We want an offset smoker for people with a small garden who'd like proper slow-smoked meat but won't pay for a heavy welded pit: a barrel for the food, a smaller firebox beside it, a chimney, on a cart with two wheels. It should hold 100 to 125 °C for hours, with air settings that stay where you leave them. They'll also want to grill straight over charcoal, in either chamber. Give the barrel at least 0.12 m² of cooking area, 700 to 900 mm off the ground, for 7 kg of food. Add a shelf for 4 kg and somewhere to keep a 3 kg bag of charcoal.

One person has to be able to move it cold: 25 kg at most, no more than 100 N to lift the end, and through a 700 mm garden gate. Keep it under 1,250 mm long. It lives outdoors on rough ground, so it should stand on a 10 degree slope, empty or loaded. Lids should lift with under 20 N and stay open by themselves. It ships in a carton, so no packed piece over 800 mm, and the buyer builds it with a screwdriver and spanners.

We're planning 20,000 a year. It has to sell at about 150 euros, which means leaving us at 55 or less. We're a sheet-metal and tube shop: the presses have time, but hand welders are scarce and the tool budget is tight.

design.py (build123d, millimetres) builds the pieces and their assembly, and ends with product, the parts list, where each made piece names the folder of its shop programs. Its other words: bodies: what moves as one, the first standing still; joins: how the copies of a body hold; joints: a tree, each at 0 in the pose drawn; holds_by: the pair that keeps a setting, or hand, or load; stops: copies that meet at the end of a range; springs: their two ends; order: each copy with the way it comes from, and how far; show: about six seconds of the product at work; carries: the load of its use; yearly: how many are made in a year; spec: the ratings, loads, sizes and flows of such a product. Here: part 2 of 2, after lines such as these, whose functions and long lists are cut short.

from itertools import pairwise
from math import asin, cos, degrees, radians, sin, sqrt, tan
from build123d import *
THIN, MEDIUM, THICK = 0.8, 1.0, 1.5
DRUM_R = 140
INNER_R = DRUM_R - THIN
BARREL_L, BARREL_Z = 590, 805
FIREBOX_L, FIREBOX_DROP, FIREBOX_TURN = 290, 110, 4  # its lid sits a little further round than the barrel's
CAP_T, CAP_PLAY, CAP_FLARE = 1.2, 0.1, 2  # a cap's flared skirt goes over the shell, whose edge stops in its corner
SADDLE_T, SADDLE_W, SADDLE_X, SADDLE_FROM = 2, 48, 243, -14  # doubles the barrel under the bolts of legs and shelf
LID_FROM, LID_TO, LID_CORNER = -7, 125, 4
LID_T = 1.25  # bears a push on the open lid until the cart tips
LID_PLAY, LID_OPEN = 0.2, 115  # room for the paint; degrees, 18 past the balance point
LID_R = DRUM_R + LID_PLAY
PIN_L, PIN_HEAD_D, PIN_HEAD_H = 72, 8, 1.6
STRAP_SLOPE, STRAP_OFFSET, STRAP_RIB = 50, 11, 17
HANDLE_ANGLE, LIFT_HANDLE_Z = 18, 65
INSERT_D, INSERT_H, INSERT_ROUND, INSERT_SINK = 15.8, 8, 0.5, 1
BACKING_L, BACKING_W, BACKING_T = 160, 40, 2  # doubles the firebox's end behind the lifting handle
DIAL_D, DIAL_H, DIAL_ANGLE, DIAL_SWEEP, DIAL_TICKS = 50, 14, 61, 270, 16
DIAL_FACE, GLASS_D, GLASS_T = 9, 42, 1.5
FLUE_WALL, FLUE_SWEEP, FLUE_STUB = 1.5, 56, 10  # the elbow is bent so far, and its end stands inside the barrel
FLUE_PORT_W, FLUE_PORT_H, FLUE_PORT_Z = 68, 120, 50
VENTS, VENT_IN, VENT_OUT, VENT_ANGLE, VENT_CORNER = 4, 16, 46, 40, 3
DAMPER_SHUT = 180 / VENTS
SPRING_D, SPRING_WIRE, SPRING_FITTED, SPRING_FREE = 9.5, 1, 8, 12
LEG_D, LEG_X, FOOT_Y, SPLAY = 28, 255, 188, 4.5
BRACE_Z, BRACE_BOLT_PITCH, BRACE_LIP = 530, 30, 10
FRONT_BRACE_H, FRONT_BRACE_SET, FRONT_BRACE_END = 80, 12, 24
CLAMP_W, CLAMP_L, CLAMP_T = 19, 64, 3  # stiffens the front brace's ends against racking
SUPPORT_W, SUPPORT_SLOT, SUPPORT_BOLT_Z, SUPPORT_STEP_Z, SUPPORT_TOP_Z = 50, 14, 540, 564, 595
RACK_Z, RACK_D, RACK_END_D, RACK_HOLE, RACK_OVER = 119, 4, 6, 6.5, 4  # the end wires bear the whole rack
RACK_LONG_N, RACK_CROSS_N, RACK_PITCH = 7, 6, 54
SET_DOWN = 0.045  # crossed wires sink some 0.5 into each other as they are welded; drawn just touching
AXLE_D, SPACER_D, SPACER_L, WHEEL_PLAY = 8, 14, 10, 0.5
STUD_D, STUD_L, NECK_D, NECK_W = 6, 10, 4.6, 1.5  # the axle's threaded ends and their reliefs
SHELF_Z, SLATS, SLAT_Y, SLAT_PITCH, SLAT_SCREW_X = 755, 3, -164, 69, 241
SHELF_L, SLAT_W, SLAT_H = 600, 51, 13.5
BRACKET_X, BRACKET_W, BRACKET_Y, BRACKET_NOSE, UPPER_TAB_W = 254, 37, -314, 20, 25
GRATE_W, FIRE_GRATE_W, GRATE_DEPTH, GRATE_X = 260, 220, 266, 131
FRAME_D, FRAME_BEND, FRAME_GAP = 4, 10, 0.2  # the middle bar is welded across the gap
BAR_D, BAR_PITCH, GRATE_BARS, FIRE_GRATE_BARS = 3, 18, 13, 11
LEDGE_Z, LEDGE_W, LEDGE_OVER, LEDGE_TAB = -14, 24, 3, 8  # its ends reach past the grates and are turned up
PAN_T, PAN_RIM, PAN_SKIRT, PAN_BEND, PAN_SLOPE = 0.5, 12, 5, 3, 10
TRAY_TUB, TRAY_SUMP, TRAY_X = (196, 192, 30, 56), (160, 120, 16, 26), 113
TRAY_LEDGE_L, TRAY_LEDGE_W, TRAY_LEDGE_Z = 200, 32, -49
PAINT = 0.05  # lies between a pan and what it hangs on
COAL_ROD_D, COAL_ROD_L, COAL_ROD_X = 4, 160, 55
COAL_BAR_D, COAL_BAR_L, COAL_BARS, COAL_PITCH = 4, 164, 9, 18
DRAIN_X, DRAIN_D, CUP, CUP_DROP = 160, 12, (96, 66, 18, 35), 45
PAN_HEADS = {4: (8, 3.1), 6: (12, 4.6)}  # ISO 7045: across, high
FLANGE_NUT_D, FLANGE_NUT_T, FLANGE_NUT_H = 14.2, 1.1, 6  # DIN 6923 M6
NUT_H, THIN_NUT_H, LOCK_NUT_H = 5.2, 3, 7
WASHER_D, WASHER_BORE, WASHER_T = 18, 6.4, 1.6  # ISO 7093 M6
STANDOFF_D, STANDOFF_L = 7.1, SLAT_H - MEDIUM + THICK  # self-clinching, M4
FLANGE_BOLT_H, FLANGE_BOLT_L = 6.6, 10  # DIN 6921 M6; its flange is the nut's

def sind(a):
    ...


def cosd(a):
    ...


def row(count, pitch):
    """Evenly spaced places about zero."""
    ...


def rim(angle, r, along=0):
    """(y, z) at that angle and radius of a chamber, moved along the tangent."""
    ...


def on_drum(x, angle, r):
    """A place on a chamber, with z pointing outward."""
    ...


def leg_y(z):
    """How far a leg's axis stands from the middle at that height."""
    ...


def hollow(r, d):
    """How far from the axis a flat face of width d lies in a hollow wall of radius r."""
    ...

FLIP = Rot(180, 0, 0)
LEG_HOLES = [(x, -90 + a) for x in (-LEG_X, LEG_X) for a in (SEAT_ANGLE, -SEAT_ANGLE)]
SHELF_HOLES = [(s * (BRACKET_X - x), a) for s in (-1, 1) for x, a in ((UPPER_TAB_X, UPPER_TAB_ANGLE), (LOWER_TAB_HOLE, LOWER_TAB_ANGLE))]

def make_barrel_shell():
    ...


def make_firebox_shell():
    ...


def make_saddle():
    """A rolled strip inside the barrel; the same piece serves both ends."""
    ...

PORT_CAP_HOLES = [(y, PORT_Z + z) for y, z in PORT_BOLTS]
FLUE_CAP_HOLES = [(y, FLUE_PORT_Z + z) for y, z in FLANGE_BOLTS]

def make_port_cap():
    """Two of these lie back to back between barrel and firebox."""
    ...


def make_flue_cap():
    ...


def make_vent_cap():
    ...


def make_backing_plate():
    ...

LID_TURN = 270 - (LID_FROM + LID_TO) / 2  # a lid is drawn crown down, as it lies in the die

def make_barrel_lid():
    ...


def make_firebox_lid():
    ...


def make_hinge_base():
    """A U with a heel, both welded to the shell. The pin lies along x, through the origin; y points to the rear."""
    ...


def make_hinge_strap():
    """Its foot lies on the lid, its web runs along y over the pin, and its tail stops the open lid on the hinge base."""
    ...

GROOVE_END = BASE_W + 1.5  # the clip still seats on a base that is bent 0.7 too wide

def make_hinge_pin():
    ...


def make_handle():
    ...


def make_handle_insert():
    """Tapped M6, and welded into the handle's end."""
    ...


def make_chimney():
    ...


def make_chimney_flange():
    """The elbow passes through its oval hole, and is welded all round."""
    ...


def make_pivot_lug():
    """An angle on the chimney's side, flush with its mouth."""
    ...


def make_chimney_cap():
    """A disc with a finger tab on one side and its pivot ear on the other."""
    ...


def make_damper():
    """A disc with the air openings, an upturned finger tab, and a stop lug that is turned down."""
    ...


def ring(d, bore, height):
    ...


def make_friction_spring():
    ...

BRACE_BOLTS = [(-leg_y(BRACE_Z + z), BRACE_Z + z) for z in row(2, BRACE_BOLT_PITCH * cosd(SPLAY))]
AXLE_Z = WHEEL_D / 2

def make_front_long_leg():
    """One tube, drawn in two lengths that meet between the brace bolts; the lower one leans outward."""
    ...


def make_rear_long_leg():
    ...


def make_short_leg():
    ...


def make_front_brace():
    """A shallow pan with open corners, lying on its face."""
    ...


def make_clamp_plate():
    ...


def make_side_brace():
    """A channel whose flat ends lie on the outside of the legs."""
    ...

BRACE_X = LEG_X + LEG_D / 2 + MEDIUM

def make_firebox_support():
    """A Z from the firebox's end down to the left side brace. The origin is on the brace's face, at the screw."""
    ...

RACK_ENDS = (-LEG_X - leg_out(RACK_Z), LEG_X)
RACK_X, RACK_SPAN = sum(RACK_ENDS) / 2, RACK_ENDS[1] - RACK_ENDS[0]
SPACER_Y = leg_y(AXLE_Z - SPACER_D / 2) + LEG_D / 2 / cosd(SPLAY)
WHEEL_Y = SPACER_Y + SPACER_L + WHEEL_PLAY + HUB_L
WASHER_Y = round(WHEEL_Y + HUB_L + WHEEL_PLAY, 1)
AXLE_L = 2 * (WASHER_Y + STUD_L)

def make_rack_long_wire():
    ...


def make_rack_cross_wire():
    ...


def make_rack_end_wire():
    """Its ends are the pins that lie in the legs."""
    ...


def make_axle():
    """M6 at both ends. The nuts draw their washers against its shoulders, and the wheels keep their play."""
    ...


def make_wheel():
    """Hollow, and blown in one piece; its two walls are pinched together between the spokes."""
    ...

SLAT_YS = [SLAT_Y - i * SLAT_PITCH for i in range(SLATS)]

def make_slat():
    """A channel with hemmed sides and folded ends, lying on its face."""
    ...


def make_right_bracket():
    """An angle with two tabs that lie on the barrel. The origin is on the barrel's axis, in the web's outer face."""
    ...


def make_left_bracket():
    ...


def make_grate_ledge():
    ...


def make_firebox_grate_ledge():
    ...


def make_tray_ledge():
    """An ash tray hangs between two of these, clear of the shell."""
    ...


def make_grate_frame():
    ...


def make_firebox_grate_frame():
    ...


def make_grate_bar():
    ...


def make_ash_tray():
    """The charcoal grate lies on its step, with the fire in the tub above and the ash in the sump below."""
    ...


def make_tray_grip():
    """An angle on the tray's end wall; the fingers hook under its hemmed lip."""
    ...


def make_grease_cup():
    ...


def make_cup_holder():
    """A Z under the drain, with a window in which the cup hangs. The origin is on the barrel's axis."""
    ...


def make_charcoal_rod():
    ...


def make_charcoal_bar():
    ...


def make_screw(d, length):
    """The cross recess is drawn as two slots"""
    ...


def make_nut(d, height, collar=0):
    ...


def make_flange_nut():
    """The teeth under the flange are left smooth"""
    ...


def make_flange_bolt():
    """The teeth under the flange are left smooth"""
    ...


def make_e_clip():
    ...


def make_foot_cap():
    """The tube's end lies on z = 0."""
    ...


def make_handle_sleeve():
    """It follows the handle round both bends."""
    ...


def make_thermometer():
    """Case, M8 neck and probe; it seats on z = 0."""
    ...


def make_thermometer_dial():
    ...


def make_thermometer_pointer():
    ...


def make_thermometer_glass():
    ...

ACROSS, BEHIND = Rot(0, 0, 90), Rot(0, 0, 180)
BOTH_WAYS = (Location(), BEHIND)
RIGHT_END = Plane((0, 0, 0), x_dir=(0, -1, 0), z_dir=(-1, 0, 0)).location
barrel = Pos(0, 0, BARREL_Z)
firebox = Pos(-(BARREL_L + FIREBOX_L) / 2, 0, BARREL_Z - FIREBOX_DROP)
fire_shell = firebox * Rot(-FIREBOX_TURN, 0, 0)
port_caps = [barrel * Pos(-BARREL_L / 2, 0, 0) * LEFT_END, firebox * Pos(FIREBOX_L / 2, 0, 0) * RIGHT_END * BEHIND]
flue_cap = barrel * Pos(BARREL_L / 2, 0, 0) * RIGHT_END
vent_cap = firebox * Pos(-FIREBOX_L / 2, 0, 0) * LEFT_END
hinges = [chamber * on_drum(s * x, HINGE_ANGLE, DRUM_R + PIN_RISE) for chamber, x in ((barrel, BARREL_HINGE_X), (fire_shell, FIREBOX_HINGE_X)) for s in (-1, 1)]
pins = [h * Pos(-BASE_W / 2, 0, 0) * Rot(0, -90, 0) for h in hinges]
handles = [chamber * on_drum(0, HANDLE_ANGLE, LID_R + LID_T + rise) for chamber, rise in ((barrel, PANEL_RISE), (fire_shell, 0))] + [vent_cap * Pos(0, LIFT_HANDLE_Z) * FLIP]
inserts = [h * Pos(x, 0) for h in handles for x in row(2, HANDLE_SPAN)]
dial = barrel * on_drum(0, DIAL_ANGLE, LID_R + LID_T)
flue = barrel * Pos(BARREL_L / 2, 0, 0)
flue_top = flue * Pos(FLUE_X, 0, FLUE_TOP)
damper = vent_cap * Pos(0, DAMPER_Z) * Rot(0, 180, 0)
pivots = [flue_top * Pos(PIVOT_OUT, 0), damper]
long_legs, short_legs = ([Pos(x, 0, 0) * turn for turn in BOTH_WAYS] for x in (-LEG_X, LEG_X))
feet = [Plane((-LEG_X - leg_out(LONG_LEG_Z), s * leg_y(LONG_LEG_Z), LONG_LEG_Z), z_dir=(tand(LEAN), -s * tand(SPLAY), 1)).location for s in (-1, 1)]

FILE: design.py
front_bolt_line = Pos(0, -leg_y(BRACE_Z), BRACE_Z) * Rot(-90 - SPLAY, 0, 0)
support = Pos(-BRACE_X, 0, SUPPORT_BOLT_Z)
hubs = [leg * Pos(0, 0, AXLE_Z) * Rot(90, 0, 0) for leg in short_legs]
slats = [Pos(0, y, SHELF_Z) for y in SLAT_YS]

grates = [barrel * Pos(-GRATE_X, 0), barrel * Pos(GRATE_X, 0), firebox]
frames = [g * Pos(0, 0, LEDGE_Z + FRAME_D / 2) for g in grates]
bar_counts = (GRATE_BARS, GRATE_BARS, FIRE_GRATE_BARS)
bays = [barrel * Pos(-TRAY_X, 0), barrel * Pos(TRAY_X, 0), firebox]
trays = [b * Pos(0, 0, TRAY_LEDGE_Z + PAINT + PAN_SKIRT) for b in bays]
grips = [t * turn * Pos(-TRAY_TUB[0] / 2, 0) * Rot(0, -PAN_SLOPE, 0) * Pos(PAN_T, 0) for t in trays for turn in BOTH_WAYS]
coals = [t * Pos(0, 0, PAN_T - TRAY_TUB[3] + COAL_ROD_D / 2) for t in trays]

# Bolted joints: the seat of the head, with z pointing to the head, and the grip
HEAD_SEAT, NUT_SEAT = hollow(INNER_R - SADDLE_T, PAN_HEADS[6][0]), hollow(INNER_R - SADDLE_T, FLANGE_NUT_D)
port_bolts = [(port_caps[1] * Pos(*p, CAP_T), 2 * CAP_T) for p in PORT_CAP_HOLES]
flue_bolts = [(flue_cap * Pos(*p, -THICK) * FLIP, THICK + CAP_T) for p in FLUE_CAP_HOLES]
shelf_bolts = [(barrel * on_drum(x, a, DRUM_R + THICK), THICK + DRUM_R - NUT_SEAT) for x, a in SHELF_HOLES]
leg_bolts = [(barrel * on_drum(x, a, HEAD_SEAT) * FLIP, DRUM_R - HEAD_SEAT + LEG_D) for x, a in LEG_HOLES]
brace_bolts = [(Pos(s * BRACE_X, f * y, z) * Rot(0, s * 90, 0), LEG_D + MEDIUM + inside)
               for f, inside in ((1, MEDIUM + CLAMP_T), (-1, 0)) for s in (-1, 1) for y, z in BRACE_BOLTS]
slat_screws = [s * Pos(x, 0) for s in slats for x in (-SLAT_SCREW_X, SLAT_SCREW_X)]
support_bolts = [(support * Pos(-THICK, 0, 0) * Rot(0, -90, 0), THICK + MEDIUM)]
short_bolts, long_bolts = port_bolts + flue_bolts + shelf_bolts + support_bolts, leg_bolts + brace_bolts
LID_GRIP = LID_R + LID_T - hollow(LID_R, FLANGE_NUT_D)
handle_screws = [p * Pos(0, 0, -grip) * FLIP for p, grip in zip(inserts, [LID_GRIP] * 4 + [CAP_T + BACKING_T] * 2)]
pivot_screws = [p * Pos(0, 0, -t) * FLIP for p, t in zip(pivots, (THICK, CAP_T))]
spring_tops = [p * Pos(0, 0, THICK + SPRING_FITTED) for p in pivots]


def nuts(bolts):
    return [seat * Pos(0, 0, -grip) * FLIP for seat, grip in bolts]


def copies(piece, places):
    return [place * piece for place in places]


if __name__ == "__main__":
    assembly = Compound(children=[
        barrel * make_barrel_shell(),  # Barrel shell-1
        fire_shell * make_firebox_shell(),  # Firebox shell-1
        *copies(make_port_cap(), port_caps),  # Port end cap
        flue_cap * make_flue_cap(),  # Flue end cap-1
        vent_cap * make_vent_cap(),  # Vent end cap-1
        *copies(make_saddle(), [barrel * turn * Pos(SADDLE_X, 0) for turn in BOTH_WAYS]),  # Saddle
        vent_cap * Pos(0, LIFT_HANDLE_Z, CAP_T) * make_backing_plate(),  # Backing plate-1
        barrel * Rot(LID_TURN, 0, 0) * make_barrel_lid(),  # Barrel lid-1
        fire_shell * Rot(LID_TURN, 0, 0) * make_firebox_lid(),  # Firebox lid-1
        *copies(make_hinge_base(), hinges),  # Hinge base
        *copies(make_hinge_strap(), [h * Rot(STRAP_SLOPE, 0, 0) for h in hinges]),  # Hinge strap
        *copies(make_hinge_pin(), pins),  # Hinge pin
        *copies(make_e_clip(), [p * Pos(0, 0, -GROOVE_END) * BEHIND for p in pins]),  # E-clip
        *copies(make_handle(), handles),  # Handle
        *copies(make_handle_insert(), inserts),  # Handle insert
        *copies(make_handle_sleeve(), handles),  # Handle sleeve
        dial * make_thermometer(),  # Thermometer-1
        dial * Pos(0, 0, DIAL_FACE - 1) * make_thermometer_dial(),  # Thermometer dial-1
        dial * Pos(0, 0, DIAL_FACE + 0.8) * Rot(0, 0, 90 + DIAL_SWEEP / 2) * make_thermometer_pointer(),  # Thermometer pointer-1
        dial * Pos(0, 0, DIAL_H - 0.5 - GLASS_T) * make_thermometer_glass(),  # Thermometer glass-1
        dial * Pos(0, 0, -LID_GRIP) * FLIP * make_nut(8, 4),  # Thermometer nut-1
        flue * make_chimney(),  # Chimney-1
        flue_cap * Pos(0, FLUE_PORT_Z, -THICK) * make_chimney_flange(),  # Chimney flange-1
        flue_top * make_pivot_lug(),  # Pivot lug-1
        flue_top * make_chimney_cap(),  # Chimney cap-1
        damper * make_damper(),  # Damper-1
        *copies(make_friction_spring(), [p * Pos(0, 0, THICK) for p in pivots]),  # Friction spring
        long_legs[0] * make_front_long_leg(),  # Front long leg-1
        long_legs[1] * make_rear_long_leg(),  # Rear long leg-1
        *copies(make_short_leg(), short_legs),  # Short leg
        *copies(make_foot_cap(), feet),  # Foot cap
        front_bolt_line * Pos(0, 0, -FRONT_BRACE_SET) * make_front_brace(),  # Front brace-1
        *copies(make_clamp_plate(), [front_bolt_line * Rot(0, a, 0) * Pos(0, 0, LEG_D / 2 + MEDIUM - LEG_X) for a in (90, -90)]),  # Clamp plate
        *copies(make_side_brace(), [p * Pos(BRACE_X, 0, BRACE_Z) * RIGHT_END for p in (BEHIND, Location())]),  # Side brace
        support * make_firebox_support(),  # Firebox support-1
        *copies(make_rack_end_wire(), [Pos(x, 0, RACK_Z) * ACROSS for x in RACK_ENDS]),  # Rack end wire
        *copies(make_rack_cross_wire(), [Pos(RACK_X + x, 0, RACK_Z + (RACK_END_D - RACK_D) / 2) * ACROSS for x in row(RACK_CROSS_N - 2, RACK_SPAN / (RACK_CROSS_N - 1))]),  # Rack cross wire
        *copies(make_rack_long_wire(), [Pos(RACK_X, y, RACK_Z + (RACK_END_D + RACK_D) / 2 - SET_DOWN) for y in row(RACK_LONG_N, RACK_PITCH)]),  # Rack long wire
        hubs[0] * make_axle(),  # Axle-1
        *copies(ring(SPACER_D, 8.4, SPACER_L), [h * Pos(0, 0, SPACER_Y) for h in hubs]),  # Wheel spacer
        *copies(make_wheel(), [h * Pos(0, 0, WHEEL_Y) * ACROSS for h in hubs]),  # Wheel

        *copies(ring(WASHER_D, WASHER_BORE, WASHER_T), [h * Pos(0, 0, WASHER_Y) for h in hubs]),  # Wheel washer
        *copies(make_nut(STUD_D, NUT_H, LOCK_NUT_H), [h * Pos(0, 0, WASHER_Y + WASHER_T) for h in hubs]),  # Wheel nut
        barrel * Pos(-BRACKET_X, 0, 0) * make_left_bracket(),  # Left shelf bracket-1
        barrel * Pos(BRACKET_X, 0, 0) * make_right_bracket(),  # Right shelf bracket-1
        *copies(make_slat(), [s * FLIP for s in slats]),  # Slat
        *copies(ring(STANDOFF_D, 4, STANDOFF_L), [s * Pos(0, 0, -SLAT_H - THICK) for s in slat_screws]),  # Slat standoff
        *copies(make_grate_ledge(), [barrel * turn for turn in BOTH_WAYS]),  # Grate ledge
        *copies(make_firebox_grate_ledge(), [firebox * turn for turn in BOTH_WAYS]),  # Firebox grate ledge
        *copies(make_tray_ledge(), [b * turn for b in bays for turn in BOTH_WAYS]),  # Tray ledge
        *copies(make_grate_frame(), frames[:2]),  # Grate frame
        frames[2] * make_firebox_grate_frame(),  # Firebox grate frame-1
        *copies(make_grate_bar(), [f * Pos(x, 0, (FRAME_D + BAR_D) / 2 - SET_DOWN) * ACROSS for f, n in zip(frames, bar_counts) for x in row(n, BAR_PITCH)]),  # Grate bar
        *copies(make_ash_tray(), trays),  # Ash tray
        *copies(make_tray_grip(), grips),  # Tray grip
        barrel * Pos(DRAIN_X, 0) * make_cup_holder(),  # Cup holder-1
        barrel * Pos(DRAIN_X, 0, PAN_SKIRT + PAINT - DRUM_R - CUP_DROP) * make_grease_cup(),  # Grease cup-1
        *copies(make_charcoal_rod(), [c * Pos(x, 0) * ACROSS for c in coals for x in (-COAL_ROD_X, COAL_ROD_X)]),  # Charcoal grate rod
        *copies(make_charcoal_bar(), [c * Pos(0, y, (COAL_ROD_D + COAL_BAR_D) / 2 - SET_DOWN) for c in coals for y in row(COAL_BARS, COAL_PITCH)]),  # Charcoal grate bar
        *copies(make_screw(6, 12), [seat for seat, _ in short_bolts]),  # Short screw
        *copies(make_flange_bolt(), handle_screws),  # Handle screw
        *copies(make_screw(6, 40), [seat for seat, _ in long_bolts]),  # Long screw
        *copies(make_screw(6, 20), pivot_screws),  # Pivot screw
        *copies(make_screw(4, 8), slat_screws),  # Slat screw
        *copies(make_flange_nut(), nuts(short_bolts + long_bolts)),  # Nut
        *copies(make_nut(6, THIN_NUT_H), spring_tops),  # Thin nut
        *copies(make_nut(6, NUT_H), [p * Pos(0, 0, THIN_NUT_H) for p in spring_tops]),  # Jam nut
    ])


# ---- The product

def named(piece, first, last=None):
    return [f"{piece}-{i}" for i in range(first, (last or first) + 1)]


def at(place):
    return list(place.position)


def way(place, sign=1):
    return list(Plane(place).z_dir * sign)


def put(names, direction, travel):
    return {"put": [names] if isinstance(names, str) else names, "from": list(direction), "travel": travel}


def lead(names, *moves):
    return {"put": [names] if isinstance(names, str) else names, "path": [list(m) for m in moves]}

def group(name, first, *steps):
    return {"group": name, "steps": [{"put": [first] if isinstance(first, str) else first}, *steps]}


def bolting(bolts):
    """Each screw from its head's side, then its nut."""
    steps = []
    for bolt in bolts:
        number = (short_bolts + long_bolts).index(bolt) + 1
        screw = f"Short screw-{number}" if bolt in short_bolts else f"Long screw-{number - len(short_bolts)}"
        nut = through_window(f"Nut-{number}", *nuts([bolt]), barrel) if bolt in shelf_bolts else put(f"Nut-{number}", way(bolt[0], -1), 14)
        steps += [put(screw, way(bolt[0]), bolt[1] + 12), nut]
    return steps


def through_window(name, seat, chamber=firebox):
    """A fastener that is brought in through a chamber's window and along its axis."""
    clear = Vector(way(seat)) * 25
    offset = chamber.position - seat.position - clear
    return lead(name, clear, (0, offset.Y, offset.Z), (offset.X, 0, 0), [200 * v for v in lid_out])


def handle_steps(i):
    """Handle i is bought complete, with its inserts and its sleeve."""
    return [put([f"Handle-{i}", f"Handle sleeve-{i}", *named("Handle insert", 2 * i - 1, 2 * i)], way(handles[i - 1]), 30)]


def pivot_steps(i, disc):
    """The disc and its spring go over the screw; one nut sets the drag and the other locks it."""
    return [put(name, way(pivots[i - 1]), 25) for name in (disc, f"Friction spring-{i}", f"Thin nut-{i}", f"Jam nut-{i}")]


def made(material, finish, *names):
    return {name: {"folder": name.lower().replace(" ", "_"), "material": material, "finish": finish} for name in names}


X, Y, Z, LEFT, FRONT, BELOW = (1, 0, 0), (0, 1, 0), (0, 0, 1), (-1, 0, 0), (0, -1, 0), (0, 0, -1)
SHEET, BAR, TURNED, STAINLESS = "steel DC01", "mild steel S235", "free-cutting steel 11SMnPb30", "stainless steel 304"
BLACK, PLATED = "#2c2c30 paint", "black zinc-plated steel"
THERMOMETER = "bimetal dial thermometer 50 mm, 0 to 300 C, M8 back stem"
HANDLE = "stainless tube handle 18 x 1 to our drawing, 122 between its M6 threads, in a silicone sleeve to 230 C"
cooking = ["Grate frame-1", "Grate frame-2", "Firebox grate frame-1"]
ledges = [named("Grate ledge", 1, 2)] * 2 + [named("Firebox grate ledge", 1, 2)]
bars = [named("Grate bar", i * GRATE_BARS + 1, i * GRATE_BARS + n) for i, n in enumerate(bar_counts)]
coal_rods = [named("Charcoal grate rod", 2 * i + 1, 2 * i + 2) for i in range(3)]
coal_bars = [named("Charcoal grate bar", i * COAL_BARS + 1, (i + 1) * COAL_BARS) for i in range(3)]
rack_under = named("Rack end wire", 1, 2) + named("Rack cross wire", 1, RACK_CROSS_N - 2)
rack_over = named("Rack long wire", 1, RACK_LONG_N)
shells, lids = ["Barrel shell-1", "Firebox shell-1"], ["Barrel lid-1", "Firebox lid-1"]
brackets = ["Left shelf bracket-1", "Right shelf bracket-1"]
thermometer = ["Thermometer-1", "Thermometer dial-1", "Thermometer glass-1"]
lid_out = (0, *rim((LID_FROM + LID_TO) / 2, 1))

welds = [
    # spot welds in the laps of sheet
    *[(shells[0], p) for p in ["Port end cap-1", "Flue end cap-1", *ledges[0], *named("Tray ledge", 1, 4), *named("Saddle", 1, 2), *named("Hinge base", 1, 2), "Cup holder-1"]],
    *[(shells[1], p) for p in ["Port end cap-2", "Vent end cap-1", *ledges[2], *named("Tray ledge", 5, 6), *named("Hinge base", 3, 4)]],
    *[(lids[i // 2], f"Hinge strap-{i + 1}") for i in range(4)],
    ("Port end cap-2", "Firebox support-1"), ("Vent end cap-1", "Backing plate-1"),
    *[(f"Ash tray-{i // 2 + 1}", f"Tray grip-{i + 1}") for i in range(6)],
    # arc welds
    ("Chimney-1", "Chimney flange-1"), ("Chimney-1", "Pivot lug-1"),
    *[(f"Handle-{i // 2 + 1}", f"Handle insert-{i + 1}") for i in range(6)],  # by the handles' maker
    # resistance welds of wire
    *[(a, b) for a in rack_under for b in rack_over],
    *[(frame, b) for frame, its in zip(cooking, bars) for b in its],
    *[(a, b) for rods, its in zip(coal_rods, coal_bars) for a in rods for b in its],
]

product = {
    "name": "Charcoal offset barrel smoker",
    "yearly": 20000,
    "pieces": {
        **made(SHEET, BLACK,
            "Barrel shell", "Firebox shell", "Port end cap", "Flue end cap", "Vent end cap", "Barrel lid", "Firebox lid", "Hinge base", "Hinge strap",
            "Chimney", "Chimney flange", "Pivot lug", "Chimney cap", "Damper", "Front brace", "Clamp plate", "Side brace", "Firebox support",
            "Left shelf bracket", "Right shelf bracket", "Slat", "Saddle", "Backing plate", "Grate ledge", "Firebox grate ledge", "Tray ledge", "Cup holder"),
        **made(BAR, BLACK, "Front long leg", "Rear long leg", "Short leg", "Rack end wire", "Rack cross wire", "Rack long wire"),
        **made(BAR, "blackened steel", "Charcoal grate rod", "Charcoal grate bar"),
        **made(BAR, "chrome", "Grate frame", "Firebox grate frame", "Grate bar"),
        **made(TURNED, PLATED, "Axle"),
        # stainless steel bears the embers
        **made(STAINLESS, "stainless steel", "Hinge pin", "Ash tray", "Tray grip", "Grease cup", "Friction spring"),
        **made("HDPE", "#232325 plastic", "Wheel"),
        "Thermometer": {"bought": THERMOMETER, "material": "stainless steel", "finish": "chrome", "grams": 35,
                        "threads": [{"male": True, "d": 8, "pitch": 1.25, "from": [0, 0, 0], "to": [0, 0, -9]}]},
        "Thermometer dial": {"bought": THERMOMETER, "material": "aluminium", "finish": "white paint", "grams": 2},
        "Thermometer pointer": {"bought": THERMOMETER, "material": "aluminium", "finish": "red paint", "grams": 0.1},
        "Thermometer glass": {"bought": THERMOMETER, "material": "glass", "finish": "clear", "grams": 5},
        "Thermometer nut": {"bought": "ISO4035 M8"},
        "E-clip": {"bought": "DIN6799 4", "finish": PLATED},
        # stainless steel leads little heat into a grip
        "Handle": {"bought": HANDLE, "material": STAINLESS, "finish": "stainless steel", "grams": 83},
        "Handle insert": {"bought": HANDLE, "material": STAINLESS, "finish": "stainless steel", "grams": 10.4,
                          "threads": [{"male": False, "d": 6, "pitch": 1, "from": [0, 0, INSERT_SINK], "to": [0, 0, INSERT_H]}]},
        "Handle sleeve": {"bought": HANDLE, "material": "silicone rubber", "finish": "black plastic", "grams": 22},
        "Foot cap": {"bought": "soft tube end cap over tube dia. 28", "material": "TPE", "finish": "black plastic", "grams": 4},
        "Wheel spacer": {"bought": "round spacer M8 x 10, bore 8.4, outside 14, nylon", "material": "nylon", "finish": "black plastic", "grams": 1.2},
        "Wheel washer": {"bought": "large washer ISO7093 M6, 18 x 1.6, zinc plated", "material": "mild steel", "finish": PLATED, "grams": 2.8},
        "Wheel nut": {"bought": "ISO7040 M6", "finish": PLATED},
        "Short screw": {"bought": "ISO7045 M6x12", "finish": PLATED},
        "Handle screw": {"bought": "serrated hex flange bolt M6 x 10, class 8.8, zinc plated, DIN 6921", "material": "steel, class 8.8", "finish": PLATED, "grams": 7.1,
                         "threads": [{"male": True, "d": 6, "pitch": 1, "from": [0, 0, -2], "to": [0, 0, -FLANGE_BOLT_L]}]},
        "Long screw": {"bought": "ISO7045 M6x40", "finish": PLATED},
        "Pivot screw": {"bought": "ISO7045 M6x20", "finish": PLATED},
        "Slat screw": {"bought": "ISO7045 M4x8", "finish": PLATED},
        "Slat standoff": {"bought": f"STANDOFF M4x{STANDOFF_L:g}"},
        "Nut": {"bought": "serrated flange nut M6, class 8, zinc plated, DIN 6923", "material": "steel, class 8", "finish": PLATED, "grams": 3.8,
                "threads": [{"male": False, "d": 6, "pitch": 1, "from": [0, 0, 0], "to": [0, 0, FLANGE_NUT_H]}]},
        "Thin nut": {"bought": "ISO4035 M6", "finish": PLATED},
        "Jam nut": {"bought": "ISO4032 M6", "finish": PLATED},
    },
    "bodies": {
        "frame": ["Barrel shell-1"],
        "barrel lid": [lids[0], *named("Hinge strap", 1, 2), "Handle-1", *named("Handle insert", 1, 2), *named("Handle screw", 1, 2), "Handle sleeve-1", *thermometer, "Thermometer nut-1"],
        "firebox lid": [lids[1], *named("Hinge strap", 3, 4), "Handle-2", *named("Handle insert", 3, 4), *named("Handle screw", 3, 4), "Handle sleeve-2"],
        "pointer": ["Thermometer pointer-1"],
        "chimney cap": ["Chimney cap-1"],
        "damper": ["Damper-1"],
        "front wheel": ["Wheel-1"],
        "rear wheel": ["Wheel-2"],
    },
    "joins": [
        *[[a, b, "weld"] for a, b in welds],
        ["Foot cap-1", "Front long leg-1", "press"], ["Foot cap-2", "Rear long leg-1", "press"],
        *[[f"Handle sleeve-{i}", f"Handle-{i}", "press"] for i in (1, 2, 3)],
        *[[f"Slat standoff-{i + 1}", brackets[i % 2], "press"] for i in range(2 * SLATS)],
        *[[frame, ledge, "rests"] for frame, its in zip(cooking, ledges) for ledge in its],
        *[[f"Ash tray-{i // 2 + 1}", f"Tray ledge-{i + 1}", "rests"] for i in range(6)],
        ["Grease cup-1", "Cup holder-1", "rests"],
        *[[rod, f"Ash tray-{i + 1}", "rests"] for i, rods in enumerate(coal_rods) for rod in rods],
    ],
    "joints": [
        # a lid rests shut, or open past its balance point; let go before that, it falls shut
        {"name": "barrel lid", "type": "hinge", "on": "frame", "moves": "barrel lid", "at": at(hinges[0]), "axis": LEFT, "range": [0, LID_OPEN], "holds_by": "hand"},
        {"name": "firebox lid", "type": "hinge", "on": "frame", "moves": "firebox lid", "at": at(hinges[2]), "axis": LEFT, "range": [0, LID_OPEN], "holds_by": "hand"},
        {"name": "pointer", "type": "hinge", "on": "barrel lid", "moves": "pointer", "at": at(dial), "axis": way(dial, -1), "range": [0, DIAL_SWEEP], "holds_by": "load"},
        {"name": "chimney cap", "type": "hinge", "on": "frame", "moves": "chimney cap", "at": at(pivots[0]), "axis": Z, "holds_by": ["Chimney cap-1", "Pivot lug-1"]},
        {"name": "damper", "type": "hinge", "on": "frame", "moves": "damper", "at": at(damper), "axis": X, "range": [0, DAMPER_SHUT], "holds_by": ["Damper-1", "Vent end cap-1"]},
        {"name": "front wheel", "type": "hinge", "on": "frame", "moves": "front wheel", "at": at(hubs[0] * Pos(0, 0, WHEEL_Y)), "axis": Y},
        {"name": "rear wheel", "type": "hinge", "on": "frame", "moves": "rear wheel", "at": at(hubs[1] * Pos(0, 0, WHEEL_Y)), "axis": Y},
    ],
    "stops": [
        {"joint": "barrel lid", "at": 0, "between": [lids[0], shells[0]]},
        {"joint": "barrel lid", "at": LID_OPEN, "between": ["Hinge strap-1", "Hinge base-1"]},
        {"joint": "firebox lid", "at": 0, "between": [lids[1], shells[1]]},
        {"joint": "firebox lid", "at": LID_OPEN, "between": ["Hinge strap-3", "Hinge base-3"]},
        *[{"joint": "damper", "at": end, "between": ["Damper-1", "Vent end cap-1"]} for end in (0, DAMPER_SHUT)],
    ],
    "springs": [{"copy": f"Friction spring-{i + 1}", "from": [body, at(pivots[i] * Pos(0, 0, THICK))], "to": ["frame", at(spring_tops[i])]}
                for i, body in enumerate(("chimney cap", "damper"))],
    "order": [
        # the cart
        {"put": rack_under}, put(rack_over, Z, 20),
        put(["Front long leg-1", "Short leg-1"], FRONT, 60), put(["Rear long leg-1", "Short leg-2"], Y, 60),
        put("Side brace-1", LEFT, 30), put("Side brace-2", X, 30), put("Front brace-1", FRONT, 60),
        put("Clamp plate-1", X, 20), put("Clamp plate-2", LEFT, 20), *bolting(brace_bolts),
        *[put(f"Foot cap-{i + 1}", way(p, -1), 20) for i, p in enumerate(feet)],
        put("Axle-1", FRONT, AXLE_L),
        *[put(f"{name}-{i}", out, 45) for i, out in ((1, FRONT), (2, Y)) for name in ("Wheel spacer", "Wheel", "Wheel washer", "Wheel nut")],
        # the barrel, with chimney and shelf
        group("barrel", shells[0], put(ledges[0] + named("Tray ledge", 1, 4), X, BARREL_L), put("Saddle-1", X, 80), put("Saddle-2", LEFT, 80),
              put("Cup holder-1", BELOW, 20), put("Port end cap-1", LEFT, 30), put("Flue end cap-1", X, 30), put(named("Hinge base", 1, 2), way(hinges[0]), 20)),
        put("@barrel", Z, 60),
        *bolting(leg_bolts),
        group("chimney", "Chimney-1", put("Chimney flange-1", (-sind(FLUE_SWEEP), 0, -cosd(FLUE_SWEEP)), 70), put("Pivot lug-1", X, 20)), put("@chimney", X, 60),
        *bolting(flue_bolts),
        put("Pivot screw-1", BELOW, 22), *pivot_steps(1, "Chimney cap-1"),
        *[step for i, bracket in enumerate(brackets) for step in (
            group(f"bracket {i + 1}", bracket, put(named("Slat standoff", 1, 2 * SLATS)[i::2], BELOW, 20)), put(f"@bracket {i + 1}", FRONT, 60))],
        *bolting(shelf_bolts),
        lead(named("Slat", 1, SLATS), (0, 0, 14), (0, -220, 0)), put(named("Slat screw", 1, 2 * SLATS), Z, 12),
        # the firebox
        group("firebox", shells[1], put(ledges[2] + named("Tray ledge", 5, 6), LEFT, FIREBOX_L),
              group("port cap", "Port end cap-2", put("Firebox support-1", X, 20)), put("@port cap", X, 30),
              group("vent cap", "Vent end cap-1", put("Backing plate-1", X, 20)), put("@vent cap", LEFT, 30),
              put(named("Hinge base", 3, 4), way(hinges[2]), 20)),
        put("@firebox", LEFT, 40),
        *[through_window(f"Short screw-{i + 1}", seat) for i, (seat, _) in enumerate(port_bolts)],
        *[through_window(f"Nut-{i + 1}", seat, barrel) for i, seat in enumerate(nuts(port_bolts))],
        put(f"Short screw-{len(short_bolts)}", LEFT, 14), lead(f"Nut-{len(short_bolts)}", (60, 0, 0), (0, 300, 0)),
        through_window("Pivot screw-2", pivot_screws[1]), *pivot_steps(2, "Damper-1"),
        *handle_steps(3), *[through_window(f"Handle screw-{i + 1}", handle_screws[i]) for i in (4, 5)],
        # trays and grates go in through the windows
        *[step for i in range(3) for step in (
            group(f"tray {i + 1}", f"Ash tray-{i + 1}", put(f"Tray grip-{2 * i + 1}", X, 20), put(f"Tray grip-{2 * i + 2}", LEFT, 20)),
            lead(f"@tray {i + 1}", (0, 0, 100), (0, -30, 45), (0, -300, 0)),
            group(f"charcoal grate {i + 1}", coal_rods[i], put(coal_bars[i], Z, 20)), lead(f"@charcoal grate {i + 1}", (0, 0, 120), (0, -300, 0)))],
        lead("Grease cup-1", (0, 0, 33), (0, -20, 0), (0, -100, 0)),
        *[step for i in range(3) for step in (
            group(f"cooking grate {i + 1}", cooking[i], put(bars[i], Z, 20)), lead(f"@cooking grate {i + 1}", (0, 0, 32), (0, -300, 0)))],
        # the lids
        group("barrel lid", lids[0], put(named("Hinge strap", 1, 2), way(hinges[0]), 30), *handle_steps(1),
              put(named("Handle screw", 1, 2), way(handles[0], -1), 14),
              put([*thermometer, "Thermometer pointer-1"], way(dial), 60), put("Thermometer nut-1", way(dial, -1), 60)),
        put("@barrel lid", lid_out, 120),
        group("firebox lid", lids[1], put(named("Hinge strap", 3, 4), way(hinges[2]), 30), *handle_steps(2),
              put(named("Handle screw", 3, 4), way(handles[1], -1), 14)),
        put("@firebox lid", lid_out, 120),
        put(named("Hinge pin", 1, 4), LEFT, PIN_L + 2),
        *[put(named("E-clip", i + 1, i + 2), way(hinges[i]), 15) for i in (0, 2)],
    ],
    "carries": [{"on": named("Slat", 1, SLATS), "newtons": 50}, {"on": bars[0] + bars[1], "newtons": 80}],
    "spec": {
        "size": [1030, 560, 1175],
        "grams": 21200,
        "loads": [{"on": "Handle-3", "newtons": 80, "way": Z}],  # lifting the feet to wheel it
        "flows": [{"of": "air", "in": at(damper * Pos((VENT_IN + VENT_OUT) / 2, 0, THICK / 2)), "out": at(flue_top * Pos(0, 0, -5)),
                   "open": {"damper": 0, "chimney cap": 100}, "shut": {"damper": DAMPER_SHUT, "chimney cap": 0}, "bore": 16}],
        "hot": {bar: 700 for its in coal_bars for bar in its},  # charcoal glows on all three grates
    },
    "show": [
        {"move": {"firebox lid": LID_OPEN, "barrel lid": LID_OPEN}, "seconds": 1.8},
        {"move": {"chimney cap": 100, "damper": 20}, "seconds": 1.2},
        {"move": {"firebox lid": 0, "barrel lid": 0}, "seconds": 1.8},
        {"move": {"pointer": 110, "chimney cap": 45}, "seconds": 1.2},
    ],
}
